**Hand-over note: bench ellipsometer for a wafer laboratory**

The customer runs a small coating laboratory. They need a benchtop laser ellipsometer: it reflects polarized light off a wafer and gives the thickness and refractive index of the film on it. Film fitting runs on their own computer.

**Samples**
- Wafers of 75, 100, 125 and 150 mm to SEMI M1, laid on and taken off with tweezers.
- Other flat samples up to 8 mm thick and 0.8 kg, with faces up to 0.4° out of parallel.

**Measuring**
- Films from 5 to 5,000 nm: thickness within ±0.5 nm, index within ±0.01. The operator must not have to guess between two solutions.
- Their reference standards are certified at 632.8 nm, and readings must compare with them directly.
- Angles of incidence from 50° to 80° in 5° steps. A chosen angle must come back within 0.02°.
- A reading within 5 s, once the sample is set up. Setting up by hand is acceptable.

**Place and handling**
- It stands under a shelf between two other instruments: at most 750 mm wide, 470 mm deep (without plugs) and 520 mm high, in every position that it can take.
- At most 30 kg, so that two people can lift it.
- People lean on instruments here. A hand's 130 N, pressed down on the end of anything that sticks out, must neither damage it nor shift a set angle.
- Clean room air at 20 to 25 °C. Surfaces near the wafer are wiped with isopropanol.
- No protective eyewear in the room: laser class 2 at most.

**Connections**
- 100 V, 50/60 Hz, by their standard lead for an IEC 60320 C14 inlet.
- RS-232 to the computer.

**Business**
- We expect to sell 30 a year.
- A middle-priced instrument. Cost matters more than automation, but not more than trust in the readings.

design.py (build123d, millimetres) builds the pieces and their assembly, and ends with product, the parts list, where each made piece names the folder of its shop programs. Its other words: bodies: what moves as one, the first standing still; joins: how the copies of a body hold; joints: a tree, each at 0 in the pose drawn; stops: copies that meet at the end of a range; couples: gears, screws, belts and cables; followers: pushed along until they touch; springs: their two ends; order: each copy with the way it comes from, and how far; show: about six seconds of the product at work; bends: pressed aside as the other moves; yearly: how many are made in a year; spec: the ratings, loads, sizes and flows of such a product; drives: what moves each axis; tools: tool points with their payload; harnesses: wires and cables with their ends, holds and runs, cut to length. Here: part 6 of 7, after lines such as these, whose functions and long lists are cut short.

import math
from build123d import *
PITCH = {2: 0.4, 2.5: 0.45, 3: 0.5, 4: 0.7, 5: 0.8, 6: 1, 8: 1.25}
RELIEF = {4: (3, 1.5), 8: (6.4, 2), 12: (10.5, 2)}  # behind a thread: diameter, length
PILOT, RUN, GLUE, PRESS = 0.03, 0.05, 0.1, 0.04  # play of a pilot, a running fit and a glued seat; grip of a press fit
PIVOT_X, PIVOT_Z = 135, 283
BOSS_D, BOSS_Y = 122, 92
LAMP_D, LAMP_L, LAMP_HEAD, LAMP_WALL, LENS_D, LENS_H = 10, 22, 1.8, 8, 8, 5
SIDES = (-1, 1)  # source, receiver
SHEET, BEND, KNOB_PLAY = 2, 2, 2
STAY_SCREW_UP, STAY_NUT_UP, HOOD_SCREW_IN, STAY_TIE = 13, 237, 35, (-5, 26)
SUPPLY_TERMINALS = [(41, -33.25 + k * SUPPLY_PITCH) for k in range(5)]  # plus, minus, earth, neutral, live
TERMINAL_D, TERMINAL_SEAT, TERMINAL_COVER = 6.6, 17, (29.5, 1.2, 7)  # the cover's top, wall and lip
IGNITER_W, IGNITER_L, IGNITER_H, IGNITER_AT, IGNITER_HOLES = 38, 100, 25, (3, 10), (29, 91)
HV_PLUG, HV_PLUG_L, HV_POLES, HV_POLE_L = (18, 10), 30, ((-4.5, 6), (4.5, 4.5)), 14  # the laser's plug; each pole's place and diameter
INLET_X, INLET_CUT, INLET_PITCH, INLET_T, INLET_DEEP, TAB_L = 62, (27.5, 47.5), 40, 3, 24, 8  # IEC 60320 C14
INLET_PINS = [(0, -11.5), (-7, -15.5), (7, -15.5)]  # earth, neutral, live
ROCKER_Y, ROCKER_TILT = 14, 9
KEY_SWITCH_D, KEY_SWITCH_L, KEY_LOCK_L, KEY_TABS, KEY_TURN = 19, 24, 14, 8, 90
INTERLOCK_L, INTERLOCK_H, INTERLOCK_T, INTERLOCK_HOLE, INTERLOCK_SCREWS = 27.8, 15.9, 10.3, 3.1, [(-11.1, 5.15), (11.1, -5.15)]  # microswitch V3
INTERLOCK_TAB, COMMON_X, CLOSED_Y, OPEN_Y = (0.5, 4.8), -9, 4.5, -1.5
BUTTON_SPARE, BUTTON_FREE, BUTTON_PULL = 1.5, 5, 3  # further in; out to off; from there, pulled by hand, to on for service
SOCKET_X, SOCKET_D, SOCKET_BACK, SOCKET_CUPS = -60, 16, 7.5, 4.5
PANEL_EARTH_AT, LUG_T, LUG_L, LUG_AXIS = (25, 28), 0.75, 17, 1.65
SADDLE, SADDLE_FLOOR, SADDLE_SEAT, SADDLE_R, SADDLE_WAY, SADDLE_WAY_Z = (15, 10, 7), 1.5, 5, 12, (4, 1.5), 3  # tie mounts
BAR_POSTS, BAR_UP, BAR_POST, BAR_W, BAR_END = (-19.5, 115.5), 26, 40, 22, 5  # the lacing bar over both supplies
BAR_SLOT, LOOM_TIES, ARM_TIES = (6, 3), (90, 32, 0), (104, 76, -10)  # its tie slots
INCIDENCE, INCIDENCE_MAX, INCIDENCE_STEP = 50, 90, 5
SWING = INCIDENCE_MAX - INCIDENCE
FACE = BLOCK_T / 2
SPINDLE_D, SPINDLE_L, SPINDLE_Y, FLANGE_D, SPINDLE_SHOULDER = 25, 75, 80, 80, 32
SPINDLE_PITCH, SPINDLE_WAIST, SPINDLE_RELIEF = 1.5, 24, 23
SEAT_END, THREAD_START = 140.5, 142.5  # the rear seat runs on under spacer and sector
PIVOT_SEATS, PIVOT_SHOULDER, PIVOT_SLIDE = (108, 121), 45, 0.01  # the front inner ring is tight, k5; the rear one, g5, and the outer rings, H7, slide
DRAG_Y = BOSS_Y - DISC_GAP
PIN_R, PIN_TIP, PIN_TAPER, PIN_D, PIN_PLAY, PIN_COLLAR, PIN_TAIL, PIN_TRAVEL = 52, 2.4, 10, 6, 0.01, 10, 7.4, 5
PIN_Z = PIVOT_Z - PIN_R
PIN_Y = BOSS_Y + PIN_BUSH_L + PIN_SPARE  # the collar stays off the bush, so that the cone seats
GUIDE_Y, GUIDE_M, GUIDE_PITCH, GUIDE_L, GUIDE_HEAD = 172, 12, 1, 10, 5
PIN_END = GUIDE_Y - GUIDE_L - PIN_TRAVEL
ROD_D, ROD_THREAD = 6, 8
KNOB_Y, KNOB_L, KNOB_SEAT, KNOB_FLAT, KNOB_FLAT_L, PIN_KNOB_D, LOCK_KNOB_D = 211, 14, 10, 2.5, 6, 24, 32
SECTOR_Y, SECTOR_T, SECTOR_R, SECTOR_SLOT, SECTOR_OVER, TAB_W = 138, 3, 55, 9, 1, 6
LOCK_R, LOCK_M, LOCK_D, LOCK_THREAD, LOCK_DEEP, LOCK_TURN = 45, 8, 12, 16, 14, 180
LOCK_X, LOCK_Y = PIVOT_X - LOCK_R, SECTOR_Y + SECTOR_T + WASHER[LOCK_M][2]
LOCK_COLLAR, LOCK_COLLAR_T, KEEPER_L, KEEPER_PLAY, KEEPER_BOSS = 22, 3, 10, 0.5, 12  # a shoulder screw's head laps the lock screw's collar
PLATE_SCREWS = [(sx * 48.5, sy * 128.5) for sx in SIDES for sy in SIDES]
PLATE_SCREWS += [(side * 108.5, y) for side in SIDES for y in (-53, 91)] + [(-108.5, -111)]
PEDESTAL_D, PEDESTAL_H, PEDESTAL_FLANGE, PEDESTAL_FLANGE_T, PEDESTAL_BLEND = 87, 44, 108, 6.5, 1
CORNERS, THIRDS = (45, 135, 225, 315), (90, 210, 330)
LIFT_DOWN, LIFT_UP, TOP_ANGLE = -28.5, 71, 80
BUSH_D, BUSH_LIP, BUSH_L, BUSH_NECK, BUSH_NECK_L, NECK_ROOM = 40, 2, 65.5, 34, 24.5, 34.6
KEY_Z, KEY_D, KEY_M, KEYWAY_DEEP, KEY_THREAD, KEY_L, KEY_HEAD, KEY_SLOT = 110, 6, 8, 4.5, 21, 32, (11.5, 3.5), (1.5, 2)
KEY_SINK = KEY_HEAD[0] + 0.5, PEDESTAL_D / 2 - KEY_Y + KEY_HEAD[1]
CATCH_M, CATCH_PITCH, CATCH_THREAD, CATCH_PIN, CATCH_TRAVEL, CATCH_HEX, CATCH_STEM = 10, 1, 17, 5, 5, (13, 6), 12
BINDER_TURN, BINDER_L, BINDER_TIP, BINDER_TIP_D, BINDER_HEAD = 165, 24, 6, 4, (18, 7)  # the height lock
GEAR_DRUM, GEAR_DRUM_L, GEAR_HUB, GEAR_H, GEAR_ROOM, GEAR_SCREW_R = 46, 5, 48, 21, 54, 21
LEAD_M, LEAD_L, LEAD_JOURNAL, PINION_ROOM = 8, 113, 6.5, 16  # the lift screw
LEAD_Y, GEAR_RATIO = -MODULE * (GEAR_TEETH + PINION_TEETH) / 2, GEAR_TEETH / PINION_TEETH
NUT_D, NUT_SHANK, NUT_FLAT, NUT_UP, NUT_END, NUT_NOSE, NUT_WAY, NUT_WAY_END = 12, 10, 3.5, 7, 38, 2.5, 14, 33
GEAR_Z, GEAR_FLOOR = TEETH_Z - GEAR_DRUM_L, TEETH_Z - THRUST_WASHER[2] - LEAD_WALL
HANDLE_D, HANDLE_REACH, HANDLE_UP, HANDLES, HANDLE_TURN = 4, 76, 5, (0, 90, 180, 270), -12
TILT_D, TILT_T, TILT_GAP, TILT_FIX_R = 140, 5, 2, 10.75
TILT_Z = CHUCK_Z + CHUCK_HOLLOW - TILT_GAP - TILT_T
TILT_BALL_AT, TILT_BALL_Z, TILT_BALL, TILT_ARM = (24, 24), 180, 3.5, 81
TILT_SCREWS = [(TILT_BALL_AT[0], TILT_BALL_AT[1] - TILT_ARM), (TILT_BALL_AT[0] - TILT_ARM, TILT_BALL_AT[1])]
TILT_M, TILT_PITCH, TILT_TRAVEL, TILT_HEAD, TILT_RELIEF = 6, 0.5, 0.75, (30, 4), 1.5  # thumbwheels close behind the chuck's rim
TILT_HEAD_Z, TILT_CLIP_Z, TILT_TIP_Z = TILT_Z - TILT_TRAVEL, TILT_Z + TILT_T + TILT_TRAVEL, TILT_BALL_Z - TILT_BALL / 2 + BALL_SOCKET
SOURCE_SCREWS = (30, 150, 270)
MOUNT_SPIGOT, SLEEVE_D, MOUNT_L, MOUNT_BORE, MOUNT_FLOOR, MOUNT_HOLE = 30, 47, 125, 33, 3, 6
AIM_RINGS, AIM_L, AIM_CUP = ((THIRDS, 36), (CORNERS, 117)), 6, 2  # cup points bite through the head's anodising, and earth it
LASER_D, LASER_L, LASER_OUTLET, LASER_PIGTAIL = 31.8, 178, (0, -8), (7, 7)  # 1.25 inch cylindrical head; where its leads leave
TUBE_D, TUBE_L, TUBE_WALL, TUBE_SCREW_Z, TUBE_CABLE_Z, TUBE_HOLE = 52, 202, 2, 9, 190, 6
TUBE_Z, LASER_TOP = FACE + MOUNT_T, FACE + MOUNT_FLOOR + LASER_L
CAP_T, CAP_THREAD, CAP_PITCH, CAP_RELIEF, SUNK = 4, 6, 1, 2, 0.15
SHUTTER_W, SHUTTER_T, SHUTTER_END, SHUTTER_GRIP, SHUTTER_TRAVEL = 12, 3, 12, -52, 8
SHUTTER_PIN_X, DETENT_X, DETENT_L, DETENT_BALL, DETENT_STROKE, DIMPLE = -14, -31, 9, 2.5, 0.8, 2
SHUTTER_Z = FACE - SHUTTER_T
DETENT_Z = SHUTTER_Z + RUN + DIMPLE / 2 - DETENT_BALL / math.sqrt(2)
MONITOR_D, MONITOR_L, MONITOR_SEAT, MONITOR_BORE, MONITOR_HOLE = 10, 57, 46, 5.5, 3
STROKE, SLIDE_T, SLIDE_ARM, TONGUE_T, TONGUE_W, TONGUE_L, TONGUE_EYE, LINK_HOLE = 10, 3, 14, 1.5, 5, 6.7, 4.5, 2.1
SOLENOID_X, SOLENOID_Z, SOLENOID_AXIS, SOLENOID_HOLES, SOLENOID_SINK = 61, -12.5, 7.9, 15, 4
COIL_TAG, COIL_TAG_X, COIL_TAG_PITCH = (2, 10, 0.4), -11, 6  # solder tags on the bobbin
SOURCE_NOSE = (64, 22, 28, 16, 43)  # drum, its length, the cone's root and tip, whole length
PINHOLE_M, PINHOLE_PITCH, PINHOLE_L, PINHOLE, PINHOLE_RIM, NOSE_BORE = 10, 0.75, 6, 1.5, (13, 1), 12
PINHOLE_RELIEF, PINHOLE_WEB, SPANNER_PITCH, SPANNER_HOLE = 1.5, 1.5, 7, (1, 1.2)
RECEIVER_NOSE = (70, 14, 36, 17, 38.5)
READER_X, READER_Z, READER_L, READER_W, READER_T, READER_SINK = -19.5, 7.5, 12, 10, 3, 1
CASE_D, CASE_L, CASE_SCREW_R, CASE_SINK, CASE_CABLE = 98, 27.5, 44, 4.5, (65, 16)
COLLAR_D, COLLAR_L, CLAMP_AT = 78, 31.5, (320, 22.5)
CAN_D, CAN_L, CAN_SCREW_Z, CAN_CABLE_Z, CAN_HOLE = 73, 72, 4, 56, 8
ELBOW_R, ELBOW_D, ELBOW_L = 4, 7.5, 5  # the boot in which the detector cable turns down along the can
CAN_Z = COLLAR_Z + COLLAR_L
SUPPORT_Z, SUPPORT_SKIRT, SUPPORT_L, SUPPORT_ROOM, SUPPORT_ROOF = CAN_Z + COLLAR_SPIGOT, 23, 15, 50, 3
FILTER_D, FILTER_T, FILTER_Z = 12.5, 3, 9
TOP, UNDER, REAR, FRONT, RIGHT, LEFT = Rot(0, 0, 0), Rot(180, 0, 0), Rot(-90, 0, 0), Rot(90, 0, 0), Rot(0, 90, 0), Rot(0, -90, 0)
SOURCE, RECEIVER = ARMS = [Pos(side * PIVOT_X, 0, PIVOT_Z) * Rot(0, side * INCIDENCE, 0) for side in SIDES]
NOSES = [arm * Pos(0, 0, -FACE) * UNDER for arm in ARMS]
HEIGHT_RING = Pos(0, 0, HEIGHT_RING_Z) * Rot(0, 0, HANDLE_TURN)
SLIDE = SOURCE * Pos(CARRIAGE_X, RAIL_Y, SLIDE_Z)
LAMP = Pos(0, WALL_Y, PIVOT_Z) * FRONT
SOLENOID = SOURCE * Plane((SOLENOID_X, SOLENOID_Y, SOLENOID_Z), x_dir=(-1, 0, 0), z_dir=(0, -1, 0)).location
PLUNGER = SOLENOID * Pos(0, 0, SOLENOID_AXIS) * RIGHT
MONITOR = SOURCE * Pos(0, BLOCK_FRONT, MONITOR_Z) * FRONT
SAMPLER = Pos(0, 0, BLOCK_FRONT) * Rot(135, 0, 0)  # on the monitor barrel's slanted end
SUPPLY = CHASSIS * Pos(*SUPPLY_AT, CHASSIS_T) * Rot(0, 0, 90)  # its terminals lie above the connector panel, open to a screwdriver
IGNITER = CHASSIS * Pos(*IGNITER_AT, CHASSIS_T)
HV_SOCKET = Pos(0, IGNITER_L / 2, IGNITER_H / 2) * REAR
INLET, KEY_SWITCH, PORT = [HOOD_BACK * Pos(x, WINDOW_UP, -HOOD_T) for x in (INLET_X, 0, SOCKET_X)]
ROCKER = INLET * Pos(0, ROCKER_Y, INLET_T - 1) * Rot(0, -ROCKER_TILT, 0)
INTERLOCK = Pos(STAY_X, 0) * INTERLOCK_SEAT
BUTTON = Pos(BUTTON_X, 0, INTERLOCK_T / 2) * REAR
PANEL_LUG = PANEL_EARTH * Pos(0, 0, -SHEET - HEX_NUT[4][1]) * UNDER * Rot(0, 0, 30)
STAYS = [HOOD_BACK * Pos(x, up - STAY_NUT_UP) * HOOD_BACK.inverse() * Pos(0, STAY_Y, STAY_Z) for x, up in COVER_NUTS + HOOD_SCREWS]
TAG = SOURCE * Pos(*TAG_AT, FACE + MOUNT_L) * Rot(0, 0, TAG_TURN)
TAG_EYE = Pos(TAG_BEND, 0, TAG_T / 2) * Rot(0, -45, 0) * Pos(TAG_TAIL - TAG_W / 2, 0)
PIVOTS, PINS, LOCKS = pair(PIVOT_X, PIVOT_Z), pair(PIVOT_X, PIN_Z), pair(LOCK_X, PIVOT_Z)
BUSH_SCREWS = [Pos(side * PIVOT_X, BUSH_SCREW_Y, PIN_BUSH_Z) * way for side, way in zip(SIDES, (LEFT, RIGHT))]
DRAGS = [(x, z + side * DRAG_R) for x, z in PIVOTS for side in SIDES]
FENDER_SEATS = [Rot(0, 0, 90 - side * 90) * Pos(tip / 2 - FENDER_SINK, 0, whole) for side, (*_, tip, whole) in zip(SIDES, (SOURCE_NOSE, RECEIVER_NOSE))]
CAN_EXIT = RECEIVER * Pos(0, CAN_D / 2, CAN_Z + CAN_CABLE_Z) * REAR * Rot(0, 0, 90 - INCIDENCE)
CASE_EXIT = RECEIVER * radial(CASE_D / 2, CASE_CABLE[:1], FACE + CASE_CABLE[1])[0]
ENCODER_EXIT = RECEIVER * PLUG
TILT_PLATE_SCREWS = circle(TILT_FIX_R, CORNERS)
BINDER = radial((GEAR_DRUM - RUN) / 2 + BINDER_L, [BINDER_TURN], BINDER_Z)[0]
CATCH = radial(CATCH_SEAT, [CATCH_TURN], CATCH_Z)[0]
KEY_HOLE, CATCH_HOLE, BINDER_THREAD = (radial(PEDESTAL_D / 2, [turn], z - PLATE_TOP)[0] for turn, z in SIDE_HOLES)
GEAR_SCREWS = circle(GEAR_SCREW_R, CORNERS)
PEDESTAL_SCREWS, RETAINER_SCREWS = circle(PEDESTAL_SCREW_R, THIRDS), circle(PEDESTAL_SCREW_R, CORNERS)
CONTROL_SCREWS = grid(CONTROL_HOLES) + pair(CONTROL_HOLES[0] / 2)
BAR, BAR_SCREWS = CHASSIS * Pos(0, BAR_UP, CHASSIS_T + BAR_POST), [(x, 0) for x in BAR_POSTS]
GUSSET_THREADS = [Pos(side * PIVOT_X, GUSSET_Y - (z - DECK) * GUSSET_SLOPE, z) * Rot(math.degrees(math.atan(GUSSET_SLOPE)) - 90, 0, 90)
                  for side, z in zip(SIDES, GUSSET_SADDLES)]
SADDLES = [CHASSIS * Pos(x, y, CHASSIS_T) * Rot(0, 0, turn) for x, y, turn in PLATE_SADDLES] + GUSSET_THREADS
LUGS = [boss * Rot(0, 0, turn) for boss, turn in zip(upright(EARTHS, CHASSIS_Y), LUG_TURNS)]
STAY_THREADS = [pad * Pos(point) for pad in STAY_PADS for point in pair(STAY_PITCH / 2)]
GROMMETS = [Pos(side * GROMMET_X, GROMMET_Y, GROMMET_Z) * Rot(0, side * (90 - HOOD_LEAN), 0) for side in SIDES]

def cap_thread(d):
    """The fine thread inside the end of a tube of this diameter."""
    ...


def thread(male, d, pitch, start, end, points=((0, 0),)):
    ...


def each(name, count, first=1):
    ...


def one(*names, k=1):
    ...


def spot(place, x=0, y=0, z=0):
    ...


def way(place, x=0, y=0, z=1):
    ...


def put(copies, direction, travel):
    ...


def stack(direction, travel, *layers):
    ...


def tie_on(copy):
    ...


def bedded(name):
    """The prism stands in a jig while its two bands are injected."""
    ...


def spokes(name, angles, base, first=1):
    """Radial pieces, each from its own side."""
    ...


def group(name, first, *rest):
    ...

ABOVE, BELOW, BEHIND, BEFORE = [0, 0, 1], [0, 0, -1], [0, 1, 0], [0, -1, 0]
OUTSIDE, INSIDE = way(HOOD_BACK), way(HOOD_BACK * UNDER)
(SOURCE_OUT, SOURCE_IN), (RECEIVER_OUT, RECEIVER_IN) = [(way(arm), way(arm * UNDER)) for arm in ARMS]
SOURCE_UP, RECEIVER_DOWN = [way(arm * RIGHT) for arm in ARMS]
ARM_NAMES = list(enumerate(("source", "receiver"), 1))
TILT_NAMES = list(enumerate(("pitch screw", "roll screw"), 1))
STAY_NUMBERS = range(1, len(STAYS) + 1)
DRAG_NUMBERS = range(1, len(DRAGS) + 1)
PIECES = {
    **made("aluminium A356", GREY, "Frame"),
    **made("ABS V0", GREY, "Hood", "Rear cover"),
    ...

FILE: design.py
THREADS = {
    "Frame": [{"male": False, "d": LOCK_M, "pitch": PITCH[LOCK_M], "from": [x, SECTOR_Y, z], "to": [x, SECTOR_Y - LOCK_DEEP, z]} for x, z in LOCKS],
    "Spindle": thread(True, SPINDLE_D, SPINDLE_PITCH, THREAD_START - SPINDLE_Y, SPINDLE_L),
    "Pin bush": thread(False, GUIDE_M, GUIDE_PITCH, GUIDE_Y - BOSS_Y, GUIDE_Y - BOSS_Y - GUIDE_L - 2),
    "Lock screw": thread(True, LOCK_M, PITCH[LOCK_M], -LOCK_THREAD, -RELIEF[LOCK_M][1]),
    "Pin guide": thread(True, GUIDE_M, GUIDE_PITCH, -GUIDE_L, -RELIEF[GUIDE_M][1]),
    "Index pin": thread(False, 4, 0.7, PIN_END - PIN_Y, PIN_END - PIN_Y - ROD_THREAD - 1),
    "Pull rod": thread(True, 4, 0.7, -ROD_THREAD, -RELIEF[4][1]) + thread(True, 4, 0.7, KNOB_Y - PIN_END + RELIEF[4][1], KNOB_Y - PIN_END + ROD_THREAD),
    "Pin knob": thread(False, 4, 0.7, 0, ROD_THREAD + 1),
    "Pedestal": [{"male": False, "d": KEY_M, "pitch": PITCH[KEY_M], "from": spot(place, z=-start), "to": spot(place, z=(d - PEDESTAL_D) / 2)}
                 for place, start, d in ((KEY_HOLE, KEY_SINK[1], BUSH_D), (BINDER_THREAD, 0, GEAR_DRUM))],
    "Lift screw": thread(True, LEAD_M, PITCH[LEAD_M], -LEAD_JOURNAL, -LEAD_L),
    "Lift nut": [{"male": False, "d": LEAD_M, "pitch": PITCH[LEAD_M], "from": [0, NUT_FLAT, -LEAD_Y], "to": [0, -NUT_D / 2, -LEAD_Y]}],
    "Column key": thread(True, KEY_M, PITCH[KEY_M], -KEY_HEAD[1] - RELIEF[KEY_M][1], -KEY_THREAD),
    "Height lock": thread(True, KEY_M, PITCH[KEY_M], -RELIEF[KEY_M][1], BINDER_TIP - BINDER_L),
    "Tilt bush": thread(False, TILT_M, TILT_PITCH, 0, TILT_T),
    "Tilt screw": thread(True, TILT_M, TILT_PITCH, TILT_RELIEF, TILT_CLIP_Z - TILT_HEAD_Z - RUN),
    "Pinhole": thread(True, PINHOLE_M, PINHOLE_PITCH, -PINHOLE_L, -PINHOLE_RIM[1] - PINHOLE_RELIEF),
    "Source nose": thread(False, PINHOLE_M, PINHOLE_PITCH, SOURCE_NOSE[-1] - PINHOLE_RIM[1], SOURCE_NOSE[-1] - PINHOLE_L),
    "Receiver nose": thread(False, PINHOLE_M, PINHOLE_PITCH, RECEIVER_NOSE[-1] - PINHOLE_RIM[1], RECEIVER_NOSE[-1] - PINHOLE_L),
    "Detector support": thread(False, PINHOLE_M, PINHOLE_PITCH, SUPPORT_ROOF, FILTER_Z),
    "Laser tube": thread(False, cap_thread(TUBE_D), CAP_PITCH, TUBE_L, TUBE_L - CAP_THREAD - 2 * CAP_PITCH),
    "Tube cap": thread(True, cap_thread(TUBE_D), CAP_PITCH, -CAP_THREAD, -CAP_RELIEF),
    "Detector can": thread(False, cap_thread(CAN_D), CAP_PITCH, CAN_L, CAN_L - CAP_THREAD - 2 * CAP_PITCH),
    "Can cap": thread(True, cap_thread(CAN_D), CAP_PITCH, -CAP_THREAD, -CAP_RELIEF),
}
for name, threads in THREADS.items():
    PIECES[name]["threads"] = threads
PIECES["Cover screw"]["finish"] = "blackened steel"


def pivot_copies(k):
    """What turns with arm k behind its disc."""
    counts = {"Ring dowel": 2, "Arm dowel": 2, "Index ring screw": 4, "Pivot bearing inner ring": 2}
    many = [copy for name, n in counts.items() for copy in each(name, n, (k - 1) * n + 1)]
    return one("Spindle", "Arm screw", "Index ring", "Bearing sleeve", "Pivot spacer", "Lock sector", "Spindle nut", "Pinhole", "Nose fender", k=k) + many


BODIES = {
    "frame": ["Frame-1"],
    "source arm": one("Source block", "Source disc", "Block lid", "Source nose", "Polarizer drum", "Polarizer prism", "Rail", "Drive frame",
                      "Solenoid", "Return spring", "Drive cover", "Drive grommet", "Monitor barrel", "Beam sampler", "Monitor photodiode",
                      "Monitor grommet", "Shutter pin", "Detent body", "Laser mount", "Laser head", "Laser tube", "Tube grommet", "Tube cap",
                      "Monitor filter", "Earth tag", "Tag washer", "Tag screw", "Cable tie", "Laser cable tie")
    + pivot_copies(1) + each("Lid screw", 2) + each("Source nose screw", 3) + each("Drum screw", 2) + each("Rail screw", 2) + each("Stop pin", 2)
    + each("Drive frame washer", 2) + each("Drive frame screw", 2) + each("Drive frame dowel", 2) + each("Solenoid screw", 2)
    + each("Cover screw", 6) + each("Monitor screw", 2) + each("Mount screw", 3) + each("Aiming screw", 7) + each("Tube screw", 3) + each("Nose dowel", 2)
    + each("Stop buffer", 2) + each("Polarizer bed", 2),
    "receiver arm": one("Receiver block", "Receiver disc", "Receiver nose", "Motor case", "Motor stator", "Motor windings", "Wave washer", "Encoder reader",
                        "Bearing shield", "Analyzer collar", "Clamp screw", "Detector support", "Line filter", "Diode holder",
                        "Signal photodiode", "Detector board", "Detector can", "Can grommet",
                        "Motor Hall board", "Cable grip screw", "Cable grip tip", "Reader holder", "Reader grommet")
    + pivot_copies(2) + ["Pinhole-3"] + each("Receiver nose screw", 3) + each("Case screw", 4) + each("Shaft bearing outer ring", 2)
    + each("Reader screw", 2) + each("Collar screw", 4) + each("Diode holder screw", 2) + each("Detector standoff", 4)
    + each("Detector board screw", 4) + each("Can screw", 4) + each("Reader holder screw", 2) + each("Shield screw", 3),
    "analyzer": one("Hollow shaft", "Motor rotor", "Encoder hub", "Hub set screw", "Code wheel", "Shaft flange", "Flange set screw",
                    "Prism holder", "Analyzer prism")
    + each("Shaft bearing inner ring", 2) + each("Truing spring", 3) + each("Truing screw", 3) + each("Analyzer bed", 2),
    "compensator": one("Carriage", "Compensator slide", "Wave plate cell", "Wave plate", "Solenoid plunger", "Link pin")
    + each("Slide screw", 4) + each("Cell screw", 2),
    "can cap": ["Can cap-1"],
    "shutter": ["Shutter-1"],
    "detent": ["Detent ball-1"],
    **{f"{arm} pin": one("Index pin", "Pull rod", "Pin knob", k=k) for k, arm in ARM_NAMES},
    **{f"{arm} lock": one("Lock screw", "Lock knob", "Knob set screw", k=k) for k, arm in ARM_NAMES},
    **{f"drag {k}": [f"Drag plug-{k}"] for k in DRAG_NUMBERS},
    "height ring": one("Lift gear", "Height ring") + each("Height ring screw", len(GEAR_SCREWS)) + each("Ring handle", len(HANDLES)),
    "lift screw": ["Lift screw-1"],
    "lift catch": ["Lift catch pin-1", "Pin knob-3"],
    "height lock": ["Height lock-1"],
    "stage": one("Lift column", "Lift nut", "Tilt plate", "Tilt post", "Tilt ball", "Tilt spring")
    + each("Tilt plate screw", len(TILT_PLATE_SCREWS)) + each("Tilt bush", 2),
    **{screw: one("Tilt screw", "Tilt screw clip", k=k) + [f"Tilt ball-{k + 1}"] for k, screw in TILT_NAMES},
    "chuck": one("Chuck", "Cone seat", "Vee seat", "Flat seat", "Pull screw"),
    "rocker": ["Mains rocker-1"],
    "key": ["Switch key-1"],
    "interlock": ["Interlock plunger-1"],
}


def joint(name, kind, on, at, axis, span, **more):
    return {"name": name, "type": kind, "on": on, "moves": name, "at": list(at), "axis": axis, **({"range": span} if span else {}), **more}


def arm_joints(k, arm):
    side = SIDES[k - 1]
    return [
        joint(f"{arm} pin", "slide", "frame", (side * PIVOT_X, PIN_Y, PIN_Z), BEHIND, [0, PIN_TRAVEL]),
        joint(f"{arm} lock", "screw", "frame", (side * LOCK_X, SECTOR_Y, PIVOT_Z), BEHIND, [0, LOCK_OUT], pitch=PITCH[LOCK_M]),
        joint(f"{arm} arm", "hinge", "frame", (side * PIVOT_X, PIVOT_SEATS[0], PIVOT_Z), [0, side, 0], [0, SWING],
              after={f"{arm} lock": LOCK_TURN, f"{arm} pin": PIN_TRAVEL}, holds_by=one("Index pin", "Index ring", k=k)),
    ]


TILT, TILT_TURN = round(math.degrees(TILT_TRAVEL / TILT_ARM), 2), 360 * TILT_TRAVEL / TILT_PITCH
LOCK_OUT = round(360 * (SECTOR_Y + KEEPER_L - LOCK_Y - LOCK_COLLAR_T) / PITCH[LOCK_M])
BINDER_OUT = 360 * ((PEDESTAL_D - GEAR_DRUM) / 2 - BINDER_TIP) / PITCH[KEY_M]
LEAD_RATIO = PITCH[LEAD_M] / 360
LIFT_RATIO = GEAR_RATIO * LEAD_RATIO
JOINTS = [
    *arm_joints(*ARM_NAMES[0]), *arm_joints(*ARM_NAMES[1]),
    *[joint(f"drag {k}", "slide", "frame", (x, DRAG_Y, z), BEHIND, [-1, 1]) for k, (x, z) in zip(DRAG_NUMBERS, DRAGS)],
    joint("analyzer", "hinge", "receiver arm", spot(RECEIVER, z=FACE), RECEIVER_OUT, None),
    joint("can cap", "screw", "receiver arm", spot(RECEIVER, z=CAN_Z + CAN_L), RECEIVER_OUT, [0, 360 * CAP_THREAD / CAP_PITCH],
          pitch=CAP_PITCH, comes_out=True),  # unscrewed to set the detector's gain and zero
    joint("compensator", "slide", "source arm", spot(SLIDE), SOURCE_UP, [0, STROKE]),
    joint("shutter", "slide", "source arm", spot(SOURCE, z=SHUTTER_Z), SOURCE_UP, [-SHUTTER_TRAVEL, 0], holds_by=one("Detent ball", "Shutter")),
    joint("detent", "slide", "source arm", spot(SOURCE, DETENT_X, 0, DETENT_Z), SOURCE_IN, [0, DETENT_STROKE]),
    joint("height lock", "screw", "frame", spot(BINDER), way(BINDER), [0, BINDER_OUT], pitch=PITCH[KEY_M], comes_out=True),
    joint("lift catch", "slide", "frame", spot(CATCH), way(CATCH), [0, CATCH_TRAVEL]),
    # Up to the catch the ring turns at any angle of the arms; the catch is pulled only to go on, with the arms swung down.
    # Above it, the fenders stop stage and arms against each other
    joint("height ring", "hinge", "frame", (0, 0, GEAR_Z), ABOVE, [LIFT_DOWN / LIFT_RATIO, LIFT_UP / LIFT_RATIO], holds_by=one("Height lock", "Lift gear"),
          after={"height lock": LOCK_TURN, "lift catch": CATCH_TRAVEL, **{f"{arm} arm": TOP_ANGLE - INCIDENCE for _, arm in ARM_NAMES}}),
    joint("lift screw", "hinge", "frame", (0, LEAD_Y, GEAR_FLOOR), BELOW, None),
    joint("stage", "slide", "frame", (0, 0, KEY_Z), ABOVE, [LIFT_DOWN, LIFT_UP]),
    *[joint(screw, "screw", "stage", (*TILT_SCREWS[k - 1], TILT_Z), ABOVE, [-TILT_TURN, TILT_TURN], pitch=TILT_PITCH) for k, screw in TILT_NAMES],
    joint("chuck", "ball", "stage", (*TILT_BALL_AT, TILT_BALL_Z), ABOVE, {"tilt": [-TILT, TILT], "lean": [-TILT, TILT], "turn": [-TILT / 2, TILT / 2]}),
    joint("rocker", "hinge", "frame", spot(ROCKER), way(INLET, 0, 1, 0), [0, 2 * ROCKER_TILT], holds_by=one("Mains rocker", "Mains inlet")),
    joint("key", "hinge", "frame", spot(KEY_SWITCH), INSIDE, [0, KEY_TURN], holds_by=one("Switch key", "Key switch")),
    joint("interlock", "slide", "frame", spot(INTERLOCK * BUTTON), BEHIND, [-BUTTON_SPARE, BUTTON_FREE + BUTTON_PULL]),  # springs out when the rear cover comes off
]

STOPS = [
    *[stop for k, arm in ARM_NAMES for stop in (
        (f"{arm} arm", 0, one("Index ring", "Arm stop", k=k)), (f"{arm} arm", SWING, one("Index ring", "Arm stop", k=k)),
        (f"{arm} pin", 0, one("Index pin", "Index ring", k=k)), (f"{arm} pin", PIN_TRAVEL, one("Index pin", "Pin guide", k=k)),
        (f"{arm} lock", LOCK_OUT, one("Lock screw", "Lock keeper", k=k)))],
    *[(screw, turn, one(piece, "Tilt bush", k=k)) for k, screw in TILT_NAMES for turn, piece in ((-TILT_TURN, "Tilt screw clip"), (TILT_TURN, "Tilt screw"))],
    ("stage", LIFT_DOWN, one("Lift column", "Column key")), ("stage", LIFT_UP, one("Lift column", "Column key")),
    ("compensator", 0, ["Compensator slide-1", "Stop buffer-1"]), ("compensator", STROKE, ["Compensator slide-1", "Stop buffer-2"]),
    ("shutter", 0, one("Shutter", "Shutter pin")), ("shutter", -SHUTTER_TRAVEL, one("Shutter", "Shutter pin")),
]

JOINS = [
    *[[copy, "Frame-1", "glue"] for copy in each("Foot", 4) + ["Nameplate-1"]],
    *[[copy, "Frame-1", "press"] for copy in each("Arm stop", 2)],
    *[[copy, "Connector panel-1", "press"] for copy in each("Panel nut", 2) + each("Inlet nut", 2)],
    *[one("Stay nut", "Hood stay", k=k) + ["press"] for k in STAY_NUMBERS],
    *[[copy, "Source block-1", "press"] for copy in each("Arm dowel", 2) + each("Stop pin", 2) + each("Drive frame dowel", 2)],
    *[[copy, "Source block-1", "press"] for copy in each("Nose dowel", 2) + ["Shutter pin-1"]],
    *[[copy, "Receiver block-1", "press"] for copy in each("Arm dowel", 2, 3)],
    *[[copy, "Hollow shaft-1", "press"] for copy in each("Shaft bearing inner ring", 2)],
    *[[f"Pivot bearing inner ring-{2 * k - 1}", f"Spindle-{k}", "press"] for k, _ in ARM_NAMES],
    *[[copy, f"{arm.title()} disc-1", "press"] for k, arm in ARM_NAMES for copy in each("Ring dowel", 2, 2 * k - 1)],
    *[[copy, "Height ring-1", "press"] for copy in each("Ring handle", len(HANDLES))],
    *[[copy, "Chuck-1", "press"] for copy in one("Cone seat", "Vee seat", "Flat seat")],
    *[[copy, "Tilt plate-1", "press"] for copy in ["Tilt post-1"] + each("Tilt bush", 2)],
    *[[f"Tilt ball-{k + 1}", f"Tilt screw-{k}", "press"] for k in (1, 2)],
    *[one(*names) + ["press"] for names in (("Lift screw bush", "Pedestal"), ("Tilt ball", "Tilt post"), ("Link pin", "Solenoid plunger"))],
    *[one(*names) + ["glue"] for names in (
        ("Wave plate", "Wave plate cell"), ("Beam sampler", "Monitor barrel"),
        ("Monitor filter", "Monitor barrel"), ("Monitor photodiode", "Monitor filter"), ("Monitor grommet", "Monitor barrel"), ("Reader grommet", "Reader holder"),
        ("Motor stator", "Motor case"), ("Motor rotor", "Hollow shaft"), ("Guide bush", "Pedestal"), ("Lift nut", "Lift column"),
        ("Code wheel", "Encoder hub"), ("Can grommet", "Detector can"))],
    *[[bed, copy, "glue"] for name, mount in (("Polarizer", "Polarizer drum"), ("Analyzer", "Prism holder"))
      for bed in each(f"{name} bed", 2) for copy in one(f"{name} prism", mount)],
    *[[f"Nose fender-{k}", f"{arm.title()} nose-1", "glue"] for k, arm in ARM_NAMES],
    *[one("Stop buffer", "Stop pin", k=k) + ["press"] for k in (1, 2)],
    ["Signal photodiode-1", "Detector board-1", "solder"], ["Laser plug-1", "Laser supply-1", "press"], ["Inlet boot-1", "Mains inlet-1", "press"],
    # These three are bought ready joined, in their makers' own ways, and are no work of the shop's
    ["Cable grip tip-1", "Cable grip screw-1", "press"], ["Lamp lens-1", "Emission lamp-1", "glue"], ["Motor Hall board-1", "Motor windings-1", "glue"],
]


def earthed(*numbers):
    lugs, washers, screws = ([f"Earth {name}-{k}" for k in numbers] for name in ("lug", "washer", "screw"))
    return [{"put": lugs, "path": [[0, 60, 0], [12, 0, 0], [0, 30, 0]]}, *stack(BEHIND, 90, washers, screws)]


def bearings(kind, *numbers):
    return [f"{kind} bearing {ring} ring-{k}" for k in numbers for ring in ("outer", "inner")]


def pivot_steps(k, arm):
    """The pivot is finished before its arm comes; the spindle nut draws the spindle in against the drag springs."""
    return [
        group(f"{arm} spindle", f"Spindle-{k}", put(bearings("Pivot", 2 * k - 1), BEHIND, 70)),
        group(f"{arm} disc", f"{arm.title()} disc-1", *stack(BEHIND, 20, each("Ring dowel", 2, 2 * k - 1), f"Index ring-{k}", each("Index ring screw", 4, 4 * k - 3))),
        group(f"{arm} pin", f"Index pin-{k}", put(f"Pull rod-{k}", BEHIND, 15)),
        group(f"{arm} plunger", f"Pin bush-{k}", *stack(BEHIND, 90, f"@{arm} pin", *one("Pin spring", "Pin guide", "Pin knob", k=k))),
        *stack(BEFORE, 80, each("Drag spring", 2, 2 * k - 1), each("Drag plug", 2, 2 * k - 1), f"@{arm} spindle"),
        *stack(BEHIND, 60, f"Bearing sleeve-{k}", bearings("Pivot", 2 * k), *one("Pivot spacer", "Lock sector", "Spindle nut", "Lock washer", "Lock screw", "Lock keeper", k=k)),
    ]


ORDER = [
    {"put": ["Frame-1"]},
    put(each("Foot", 4), BELOW, 10),
    put(each("Arm stop", 2), BEFORE, 30),
    *stack(BEFORE, 30, each("Index block", 2), "Nameplate-1", one("Emission lamp", "Lamp lens")),
    *stack(BEHIND, 30, each("Index block screw", 4), "Lamp nut-1"),
    *pivot_steps(*ARM_NAMES[0]), *pivot_steps(*ARM_NAMES[1]),

    group("chuck", "Chuck-1", put(one("Cone seat", "Vee seat", "Flat seat"), BELOW, 10)),
    *[group(screw, f"Tilt screw-{k}", put(f"Tilt ball-{k + 1}", ABOVE, 10)) for k, screw in TILT_NAMES],
    group("tilt plate", "Tilt plate-1", *stack(ABOVE, 15, ["Tilt post-1"] + each("Tilt bush", 2), "Tilt ball-1"),
          *stack(BELOW, 20, *[f"@{screw}" for _, screw in TILT_NAMES]), put(each("Tilt screw clip", 2), BEFORE, 10)),
    group("column", "Lift column-1", put("Lift nut-1", BEFORE, 15)),
    group("height ring", "Height ring-1", *spokes("Ring handle", HANDLES, HEIGHT_RING)),
    group("stage", "Pedestal-1",
          *stack(ABOVE, 80, *one("Guide bush", "Lift screw bush", "Thrust washer")),
          put("@column", BELOW, 105), put("Column key-1", BEHIND, 35), put("Lift screw-1", ABOVE, 130),
          *stack(ABOVE, 60, *one("Lift gear", "Gear retainer"), each("Retainer screw", 4), "@height ring", each("Height ring screw", len(GEAR_SCREWS))),
          *stack(way(CATCH), 35, one("Lift catch", "Lift catch pin"), "Pin knob-3"), put("Height lock-1", way(BINDER), 35),
          *stack(ABOVE, 20, "@tilt plate", each("Tilt plate screw", len(TILT_PLATE_SCREWS)), "@chuck"),
          *stack(BELOW, 160, *one("Tilt spring", "Pull screw", "Stage plate"), each("Pedestal screw", len(PEDESTAL_SCREWS)))),
    put("@stage", ABOVE, 70), put(each("Stage plate screw", len(PLATE_SCREWS)), ABOVE, 30),

    group("polarizer", "Polarizer drum-1", put("Polarizer prism-1", SOURCE_IN, 25), bedded("Polarizer")),
    *[group(f"{arm} nose", f"{arm.title()} nose-1", put(f"Nose fender-{k}", way(NOSES[k - 1] * FENDER_SEATS[k - 1] * RIGHT), 10)) for k, arm in ARM_NAMES],
    group("cell", "Wave plate cell-1", put("Wave plate-1", SOURCE_OUT, 10)),
    group("slide", "Compensator slide-1", *stack(SOURCE_IN, 10, "@cell", each("Cell screw", 2))),
    group("solenoid", "Solenoid-1", *stack(way(PLUNGER), 40, *one("Return spring", "Solenoid plunger"))),
    group("monitor", "Monitor barrel-1", put("Beam sampler-1", way(MONITOR * SAMPLER), 10),
          *stack(BEFORE, MONITOR_L, *one("Monitor filter", "Monitor photodiode", "Monitor grommet"))),
    group("source arm", "Source block-1", put(each("Arm dowel", 2), BEHIND, 15),
          *stack(SOURCE_IN, 35, each("Stop pin", 2) + each("Nose dowel", 2), each("Stop buffer", 2), "@polarizer", each("Drum screw", 2), one("Rail", "Carriage")),
          *stack(SOURCE_IN, 25, each("Rail screw", 2), "@slide", each("Slide screw", 4)),
          *stack(SOURCE_UP, 70, each("Drive frame dowel", 2), "Drive frame-1", each("Drive frame washer", 2), each("Drive frame screw", 2), "@solenoid"),
          put(each("Solenoid screw", 2), BEHIND, 30), put("Drive grommet-1", BEFORE, 15), tie_on("Cable tie-1"),
          *stack(SOURCE_UP, 55, "Drive cover-1", each("Cover screw", 2)), put(each("Cover screw", 2, 3), SOURCE_OUT, 10),
          *stack(SOURCE_OUT, 25, *one("Shutter pin", "Shutter", "Laser mount"), each("Mount screw", 3), *one("Earth tag", "Tag washer", "Tag screw")),
          *stack(SOURCE_IN, 50, each("Cover screw", 2, 5), "Link pin-1", one("Detent body", "Detent ball"), "Block lid-1", each("Lid screw", 2),
                 "@source nose", each("Source nose screw", 3), "Pinhole-1"),
          *stack(BEFORE, 65, "@monitor", each("Monitor screw", 2)),
          put("Laser head-1", SOURCE_OUT, MOUNT_L),
          *spokes("Aiming screw", AIM_RINGS[0][0] + AIM_RINGS[1][0], SOURCE),
          put("Laser tube-1", SOURCE_OUT, LASER_L), *spokes("Tube screw", SOURCE_SCREWS, SOURCE),
          put("Tube grommet-1", BEHIND, 10), tie_on("Laser cable tie-1"), put("Tube cap-1", SOURCE_OUT, 15),
          put("@source disc", BEHIND, 40)),

    group("shaft", "Hollow shaft-1", *stack(RECEIVER_IN, 45, "Motor rotor-1", bearings("Shaft", 1)), put(bearings("Shaft", 2), RECEIVER_OUT, 25)),
    group("stator", one("Motor stator", "Motor windings"), put("Motor Hall board-1", RECEIVER_OUT, 15)),
    group("code wheel", "Encoder hub-1", put("Code wheel-1", RECEIVER_OUT, 10)),
    group("motor", "Motor case-1",
          *stack(RECEIVER_IN, 45, "@stator", one("Cable grip screw", "Cable grip tip"), "@shaft", *one("Wave washer", "Bearing shield"),
                 each("Shield screw", 3), "@code wheel"),
          put("Shaft flange-1", RECEIVER_OUT, 15),
          put(one("Flange set screw", "Hub set screw"), RECEIVER_DOWN, 15)),
    group("reader", "Reader holder-1", *stack(RECEIVER_OUT, 20, "Encoder reader-1", each("Reader screw", 2)), put("Reader grommet-1", way(ENCODER_EXIT), 10)),
    group("prism", "Prism holder-1", put("Analyzer prism-1", RECEIVER_OUT, 30), bedded("Analyzer")),
    group("detector", "Detector support-1", put("Pinhole-3", RECEIVER_IN, 35),
          *stack(RECEIVER_OUT, 20, *one("Line filter", "Diode holder"), each("Diode holder screw", 2), "Signal photodiode-1",
                 each("Detector standoff", 4), "Detector board-1", each("Detector board screw", 4))),
    group("receiver arm", "Receiver block-1", put(each("Arm dowel", 2, 3), BEHIND, 15),
          *stack(RECEIVER_OUT, 40, "@motor", each("Case screw", 4)),
          *stack(way(ENCODER_EXIT), 35, "@reader", each("Reader holder screw", 2)),
          *stack(RECEIVER_IN, 25, "@receiver nose", each("Receiver nose screw", 3), "Pinhole-2"),
          *stack(RECEIVER_OUT, 50, each("Truing spring", 3), "@prism", each("Truing screw", 3), "Analyzer collar-1", each("Collar screw", 4), "@detector", "Detector can-1"),
          *spokes("Clamp screw", CLAMP_AT[:1], RECEIVER), *spokes("Can screw", CORNERS, RECEIVER),
          put("Can grommet-1", BEHIND, 10), put("Can cap-1", RECEIVER_OUT, 15),
          put("@receiver disc", BEHIND, 40)),
    *stack(BEFORE, 80, "@source arm", "@receiver arm"),
    *stack(BEHIND, 115, each("Arm screw", 2), "@source plunger", "@receiver plunger"),
    *[put(f"Bush set screw-{k}", way(place), 15) for k, place in enumerate(BUSH_SCREWS, 1)],
    put(each("Lock knob", 2), BEHIND, 20), put(each("Knob set screw", 2), [1, 0, 0], 15),

    group("chassis", "Mounting plate-1",
          *stack(BEHIND, 15, each("Lacing bar post", 2), each("Tie mount", 3), each("Tie mount screw", 3)),
          *stack(BEHIND, 45, one("Power supply", "Terminal cover"), "Laser supply-1", each("Laser supply screw", 4),
                 each("Control standoff", len(CONTROL_SCREWS)), "Control board-1", each("Control board screw", len(CONTROL_SCREWS))),
          *stack(BEFORE, 10, each("Supply washer", 4), each("Supply screw", 4)),
          *stack(BEHIND, 15, "Lacing bar-1", each("Lacing bar screw", 2))),
    *[group(f"stay {k}", f"Hood stay-{k}", put(f"Stay nut-{k}", INSIDE, 10)) for k in STAY_NUMBERS],
    {"put": ["@chassis"], "path": [[0, 10, 0], [0, 0, 6], [0, 80, 0]]},
    *stack(BEHIND, 90, each("Mounting plate screw", 4), *[f"@stay {k}" for k in STAY_NUMBERS], each("Stay screw", len(STAY_THREADS))),
    *stack(way(GUSSET_THREADS[0]), 15, each("Tie mount", 2, 4), each("Tie mount screw", 2, 4)),
    *stack(ABOVE, 20, one("Interlock switch", "Interlock plunger"), each("Interlock screw", 2)), put(each("Interlock nut", 2), BELOW, 8),
    group("panel", "Connector panel-1",
          put("Panel earth screw-1", OUTSIDE, 15),
          *stack(INSIDE, 15, each("Panel nut", 2) + each("Inlet nut", 2), "Data socket-1",
                 "Panel earth nut-1", f"Earth lug-{len(LUGS) + 1}", "Panel earth washer-1", "Panel earth nut-2"),
          *stack(OUTSIDE, 40, "Data socket nut-1", one("Mains inlet", "Mains rocker"), each("Inlet screw", 2), one("Key switch", "Contact block", "Switch key")),
          put(one("Key switch nut", "Inlet boot"), INSIDE, 35)),
    *earthed(3), put("@panel", BEHIND, 50), put(each("Panel screw", 2), ABOVE, 15), *earthed(1, 2),
    group("hood", "Hood-1", put("Hood grommet-1", way(GROMMETS[1]), 10)),
    put("@hood", BEHIND, 140), *stack(OUTSIDE, 15, each("Hood washer", 4), each("Hood screw", 4)),
    # The arms' cables go in through the hood's sides; the split grommet closes behind the source's plugs.
    put("Split grommet-1", way(GROMMETS[0]), 10),
    *[{"put": [f"Cable clip-{k}"], "path": [[0, 25, 0], [-18 * side, 0, 0], [0, 75, 0]]} for k, side in enumerate(SIDES, 1)],
    put(each("Clip screw", 2), BEHIND, 90), *earthed(4), put("Laser plug-1", ABOVE, 20),
    put("Rear cover-1", BEHIND, 40), put(each("Rear cover screw", 4), OUTSIDE, 15),
]

# ================================================================ wiring
# Mains, 100 V 0.5 A: from the inlet, whose T 2 A fuse and switch lie in the live core, to the power supply; a boot and a cover shroud both ends.
#   Earth goes alone to a screw in the frame; from three more it goes to the connector panel, to the supply, and by a core of the laser cable
#   to a tag on the laser mount.
# 24 V 2.2 A: from the power supply to the control board, which feeds, behind its own 2 A fuse,
#   the laser supply (0.33 A) and the emission lamp (20 mA), both through the rear cover's interlock and the key switch,
#   a current-limited 5 V converter for the analyzer motor's three-phase bridge (0.7 A when the motor stalls),
#   and the 12 V solenoid, from a transistor and a fuse of its own: 0.83 A for 0.1 s to pull in, then chopped to 0.37 A, 4 W,
#   to hold for 0.7 s, once in each reading of 4 s.
# 5 V 2.8 A: from that converter to the motor of about 1.5 ohm (0.3 A running, 1.5 A rated, 2.8 A stalled, at 0.074 N m an ampere).
# 1250 V 4 mA: from the laser supply's socket through a screened cable to the laser head.
# 15 V 15 mA: from a regulator on the control board to the detector board, whose 0 to 10 V return in the same cable.
# 5 V 0.1 A: from the control board's 0.5 A converter to the encoder and the motor's Hall sensors, whose signals return in
#   the same cables.
# The computer stands apart: its line ends at the data socket.
# Numbers in a run are free lengths


def terminal(copy, by, place, **more):
    """The wires leave along the place's z; their row runs along its x."""
    return {"on": copy, "by": by, "at": spot(place), "out": way(place), "row": way(place * RIGHT), **more}


def header(ref, **more):
    return {"board": "Control board-1", "ref": ref, **more}


def supply_ring(pole):
    screw = SUPPLY_TERMINALS[("plus", "minus", "PE", "N", "L").index(pole)]
    return terminal("Power supply-1", "ring M3.5", SUPPLY * Pos(*screw, TERMINAL_SEAT) * RIGHT * Rot(0, 0, 180))


def inlet_tab(pole, **more):
    tab = INLET_PINS[("PE", "N", "L").index(pole)]
    return terminal("Mains inlet-1", "spade 4.8", INLET * Pos(*tab, -INLET_DEEP - TAB_L / 2) * UNDER, **more)


def earth_ring(k, **more):
    mouth = [*LUGS, PANEL_LUG][k - 1] * Pos(LUG_L, 0, LUG_AXIS) * RIGHT
    return {"on": f"Earth screw-{k}", "drawn": f"Earth lug-{k}", "by": "ring M4", "at": spot(mouth), "out": way(mouth), **more}


def jacket_end(body, place):
    return {"by": "strip", "body": body, "at": spot(place), "along": way(place)}


def gripped(copy, place, after=None):
    return {"by": copy, "at": spot(place), "along": way(place), "after": after or copy}


def tie(copy, seat, wire):
    """Wires of that diameter lie on the seat, along its y."""
    return {"tie": copy, "at": spot(seat, z=wire / 2), "along": way(seat * REAR)}


def mount_seat(k):
    return SADDLES[k - 1] * Pos(0, 0, SADDLE_SEAT)


def bar_seat(x, face):
    """In the lower lane on the lacing bar's back (TOP), or in the upper lane on its front (UNDER)."""
    return BAR * Pos(x, 0, SHEET / 2) * face * Pos(0, -(BAR_W + BAR_SLOT[1]) / 4, SHEET / 2) * Rot(0, 0, 90)


def on_mount(k, wire):
    return tie(f"Tie mount-{k}", mount_seat(k), wire)


def on_bar(seat, wire):
    return tie("Lacing bar-1", seat, wire)


def run(*via, **more):
    return {"via": list(via), **more}


def cable(kind, d, start, end, cores, first=1):
    """The cores are (net, size and colour, amps), from pin 1 on; at the cable's end they count from first."""
    return {"kind": kind, "d": d, "from": start, "to": end, "cores": [[net, str(k + 1), str(k + first), *core] for k, (net, *core) in enumerate(cores)]}


def tails(jacket, end, cores, first=1):
    """The cores from a jacket's end to their pins."""
    return [[net, f"{jacket}.{k + first}", f"{end}.{k + 1}", *core] for k, (net, *core) in enumerate(cores)]


MAINS_WIRE, LOOM_WIRE, EARTH_WIRE, EARTH_LEAD = 2.4, 1.8, "0.75 mm2 green-yellow", "0.5 mm2 green-yellow"
PAST_TIE, COIL_JACKET, READER_JACKET = 12, 16, 7  # a jacket ends so far behind its last tie, or behind the outer face of its housing
HALL_PAD_R, HALL_PITCH, READER_PITCH, LAMP_PITCH, IGNITER_PITCH, CUP_PITCH, PLUG_PIGTAIL = 23.1, 0.6, 1.27, 3, 4, 1.5, (-5, 0)

LASER_CORES = [("HV", "red", 0.004), ("CATHODE", "black", 0.004), ("PE", "green-yellow", 0)]
COIL_CORES = [("COIL", "0.34 mm2 brown", 0.37), ("PULL", "0.34 mm2 white", 0.37)]
MONITOR_CORES = [("SUM", "0.08 mm2 white", 0.001), ("GND", "0.08 mm2 black", 0.001)]
MOTOR_CORES = [("GND", "0.14 mm2 black", 0.03), ("HALL_U", "0.14 mm2 yellow", 0.001), ("HALL_V", "0.14 mm2 green", 0.001), ("HALL_W", "0.14 mm2 blue", 0.001),
               ("+5V", "0.14 mm2 red", 0.03), ("PHASE_U", "0.25 mm2 brown", 1.5), ("PHASE_V", "0.25 mm2 white", 1.5), ("PHASE_W", "0.25 mm2 grey", 1.5)]
ENCODER_CORES = [("GND", "0.08 mm2 black", 0.05), ("+5V", "0.08 mm2 red", 0.05), ("LINE_B", "0.08 mm2 green", 0.002), ("INDEX", "0.08 mm2 yellow", 0.002),
                 ("LINE_A", "0.08 mm2 white", 0.002)]
DETECTOR_CORES = [("+15V", "0.14 mm2 red", 0.015), ("SIG", "0.14 mm2 white", 0.001), ("RET", "0.14 mm2 yellow", 0.001), ("GND", "0.14 mm2 black", 0.015)]
FIRST_ENCODER_CORE, FIRST_DETECTOR_CORE = len(MOTOR_CORES) + 1, len(MOTOR_CORES + ENCODER_CORES) + 1
# The socket's pins have the numbers of a 9-pin RS-232 port (TIA-574)
DATA_LINES = [("GND", 5, "black"), ("LINE_RTS", 7, "violet"), ("LINE_CTS", 8, "grey"), ("LINE_RXD", 2, "white"), ("LINE_TXD", 3, "yellow")]

LASER_END = SOURCE * Pos(0, 0, LASER_TOP)
PLUG_BACK = IGNITER * HV_SOCKET * Pos(0, 0, HV_PLUG_L)
ELBOW = CAN_EXIT * Pos(ELBOW_R, 0, ELBOW_R) * RIGHT
KEY_TERMINALS = KEY_SWITCH * Pos(0, 0, -KEY_SWITCH_L - TAB_L) * REAR
INTERLOCK_COMMON = INTERLOCK * Pos(COMMON_X, -(INTERLOCK_H + TAB_L) / 2, INTERLOCK_T / 2) * FRONT
INTERLOCK_OPEN = INTERLOCK * Pos((INTERLOCK_L + TAB_L) / 2, OPEN_Y, INTERLOCK_T / 2) * RIGHT * Rot(0, 0, 90)
IGNITER_LEADS = IGNITER * Pos(0, -IGNITER_L / 2, IGNITER_H / 2) * FRONT
DATA_CUPS = PORT * Pos(0, 0, -SHEET - SOCKET_BACK - SOCKET_CUPS) * UNDER
COIL_TAGS = SOLENOID * Pos(COIL_TAG_X, -COIL_TAG[1], SOLENOID_AXIS) * FRONT * Rot(0, 0, 90)
HALL_PADS = CASE_EXIT * Pos(0, 0, HALL_PAD_R - CASE_D / 2) * Rot(0, 0, 90)
READER_PADS = RECEIVER * Pos(READER_X - READER_L / 2, 0, READER_Z + READER_T) * LEFT * Rot(0, 0, 90)

LASER_LOOP = [[-272, 49, 441], [-244, 41, 436], [-208, 55, 443], [-184, 90, 404], [-209, 92, 331], [-251, 87, 286], [-235, 92, 269], [-233, 119, 265], [-252, 144, 256]]
COIL_LOOP = [[-83, -20, 296], [-79, -33, 252], [-99, -30, 215], [-130, 1, 217], [-152, 37, 238], [-180, 71, 250], [-219, 99, 262]]
MONITOR_LOOP = [[-136, -73, 258], [-136, -47, 227], [-147, -18, 209], [-156, 18, 220], [-170, 50, 235], [-192, 83, 242], [-221, 110, 258]]
ENCODER_LOOP = [[116, 14, 346], [141, 35, 346], [172, 48, 341], [198, 52, 321], [218, 60, 297], [233, 81, 278], [231, 113, 274]]

# Live and neutral share a sleeve, and lie alone in the gap between the two supplies; the loop under the inlet lets the panel come off.
MAINS = {
    "name": "Mains", "after": "Earth screw-3",
    "ends": {"inlet L": inlet_tab("L"), "inlet N": inlet_tab("N"), "supply L": supply_ring("L"), "supply N": supply_ring("N")},
    "holds": {"top": on_mount(1, MAINS_WIRE), "foot": on_mount(2, MAINS_WIRE), "fork": {"at": [-62, 148, 90], "along": [0, 1, 1]}},
    "runs": [run("supply L", 36, [-62, 154, 234], "top"), run("supply N", 50, [-70, 154, 239], [-57, 148, 236], "top"),
             run("top", 134, [-28, 146, 226], [-26, 146, 210], [-26, 146, 130], "foot", 70, [-30, 145, 84], [-46, 143, 76], "fork", cover="sleeve"),
             run("fork", 28, "inlet L"), run("fork", 28, "inlet N")],
    "wires": [["L", "inlet L.1", "supply L.1", "0.75 mm2 brown", 0.5], ["N", "inlet N.1", "supply N.1", "0.75 mm2 blue", 0.5]],
}

# One lug to a screw. The inlet's earth has more slack than live and neutral, and so lets go last.
# The laser cable's earth core and screen come out as one lead at the head, and as another at the plug.
EARTH_WIRES = [
    {"name": "Supply earth", "after": "Earth screw-3",
     "ends": {"supply": supply_ring("PE"), "frame": earth_ring(3)},
     "runs": [run("supply", 65, [-82, 155, 245], "frame")],
     "wires": [["PE", "supply.1", "frame.1", EARTH_WIRE]]},
    {"name": "Panel earths", "after": "Earth screw-1",
     "ends": {"inlet": inlet_tab("PE", after="Inlet boot-1"), "stud": earth_ring(5, on="Panel earth screw-1", after="Earth lug-5"),
              "frame 1": earth_ring(1), "frame 2": earth_ring(2)},
     "holds": {"gusset": on_mount(4, MAINS_WIRE)},
     "runs": [run("inlet", 105, [-68, 156, 107], [-88, 158, 108], [-112, 184, 104], "gusset"), run("stud", 105, [-58, 202, 81], [-84, 192, 82], [-112, 188, 98], "gusset"),
              run("gusset", 96, [-168, 180, 106], [-184, 150, 111], "frame 1"), run("gusset", 96, [-168, 180, 97], [-184, 150, 91], "frame 2")],
     "wires": [["PE", "inlet.1", "frame 1.1", EARTH_WIRE], ["PE", "stud.1", "frame 2.1", EARTH_WIRE]]},
    {"name": "Laser mount earth", "after": "Laser head-1",
     "ends": {"head": terminal("Laser head-1", "lead", LASER_END * Pos(LASER_PIGTAIL)), "tag": terminal("Earth tag-1", "solder", TAG * TAG_EYE * RIGHT)},
     "runs": [run("head", 80, spot(SOURCE, 12, 8, 216), spot(SOURCE, 17.5, 9, 204), spot(SOURCE, 15, 13, 170), "tag")],
     "wires": [["PE", "head.1", "tag.1", EARTH_LEAD]]},
    {"name": "Laser plug earth", "after": "Laser plug-1",
     "ends": {"plug": terminal("Laser plug-1", "lead", PLUG_BACK * Pos(PLUG_PIGTAIL)), "frame": earth_ring(4)},
     "runs": [run("plug", 85, [5, 151, 285], [-2, 143, 305], "frame")],
     "wires": [["PE", "plug.1", "frame.1", EARTH_LEAD]]},
]

# The feed to the control board, the laser's safety loop through interlock and key, and the emission lamp's leads
LOOM = {
    "name": "24 V loom", "after": "Interlock nut-1",
    "ends": {"plus": supply_ring("plus"), "minus": supply_ring("minus"),
             "power": header("J1", keyed="coded at pole 1, marked J1"), "loop": header("J2", keyed="coded at pole 2, marked J2"),
             "lamp plug": header("J4", fitted_in_place=True, keyed="coded at pole 2, marked J4"),
             "lamp": terminal("Emission lamp-1", "lead", LAMP * Pos(0, 0, -LAMP_L) * UNDER, pitch=LAMP_PITCH),
             "common": terminal("Interlock switch-1", "spade 4.8", INTERLOCK_COMMON), "make": terminal("Interlock switch-1", "spade 4.8", INTERLOCK_OPEN),
             "key": terminal("Contact block-1", "flag 2.8", KEY_TERMINALS, pitch=KEY_TABS)},
    "holds": {**{f"bar {k}": on_bar(bar_seat(x, UNDER), LOOM_WIRE) for k, x in enumerate(LOOM_TIES, 1)},
              "fork": {"at": [-16, 176, 164], "along": BELOW}, "plate": on_mount(3, LOOM_WIRE),
              "stay": tie("Hood stay-1", STAYS[0] * Pos(*STAY_TIE, SHEET / 2), LOOM_WIRE)},
    "runs": [run("plus", 86, [-110, 160, 234], [-118, 166, 222], [-112, 173, 200], "bar 1"), run("minus", 102, [-106, 160, 239], [-120, 166, 224], [-114, 173, 199], "bar 1"),
             run("bar 1", 58.2, "bar 2", 35, "fork", 74, [10, 186, 143], "power", cover="twisted"),
             run("fork", 92, [-2, 184, 130], [22, 188, 119], "loop"), run("fork", 70, [-22, 190, 144], "key"),
             run("fork", 35, "bar 3", 72, [15, 174, 195], [21, 158, 212], "plate", 126, [24, 140, 275], [20, 126, 312], [27, 121, 325], "stay", cover="twisted"),
             run("plate", 80, [24, 160, 219], [32, 186, 214], "lamp plug"), run("plate", 72, [18, 142, 262], [5, 130, 281], "lamp"),
             run("stay", 23, "common"), run("stay", 80, [62, 154, 326], [84, 168, 326], "make")],
    "wires": [["VIN", "plus.1", "power.1", "AWG20 red", 1.9], ["GND", "minus.1", "power.2", "AWG20 black", 1.9],
              ["+24V", "loop.1", "common.1", "AWG22 red", 0.35], ["COVER", "make.1", "key.1", "AWG22 violet", 0.35], ["KEYED", "key.2", "loop.2", "AWG22 orange", 0.35],
              ["KEYED", "lamp plug.1", "lamp.1", "AWG24 red", 0.02], ["GND", "lamp plug.2", "lamp.2", "AWG24 black", 0.02]],
}

LASER_FEED = {
    "name": "Laser feed", "after": "Control board screw-1",
    "ends": {"supply": terminal("Laser supply-1", "lead", IGNITER_LEADS, pitch=IGNITER_PITCH), "plug": header("J3", keyed="coded at pole 1, marked J3")},
    "runs": [run("supply", 95, [2, 154, 98], [20, 176, 94], [36, 187, 99], "plug", cover="twisted")],
    "wires": [["KEYED", "plug.1", "supply.1", "AWG22 red", 0.33], ["GND", "plug.2", "supply.2", "AWG22 black", 0.33]],
}

DATA = {
    "name": "Data", "after": "Earth screw-3",
    "ends": {"plug": header("J10", keyed="marked J10"), "socket": terminal("Data socket-1", "solder", DATA_CUPS, pitch=CUP_PITCH, after="Data socket nut-1")},
    "runs": [run("plug", 110, [90, 180, 106], [84, 182, 130], [66, 172, 132], "socket", cover="twisted")],
    "wires": [[net, f"plug.{k}", f"socket.{pin}", f"AWG26 {colour}", 0.01] for k, (net, pin, colour) in enumerate(DATA_LINES, 1)],
}
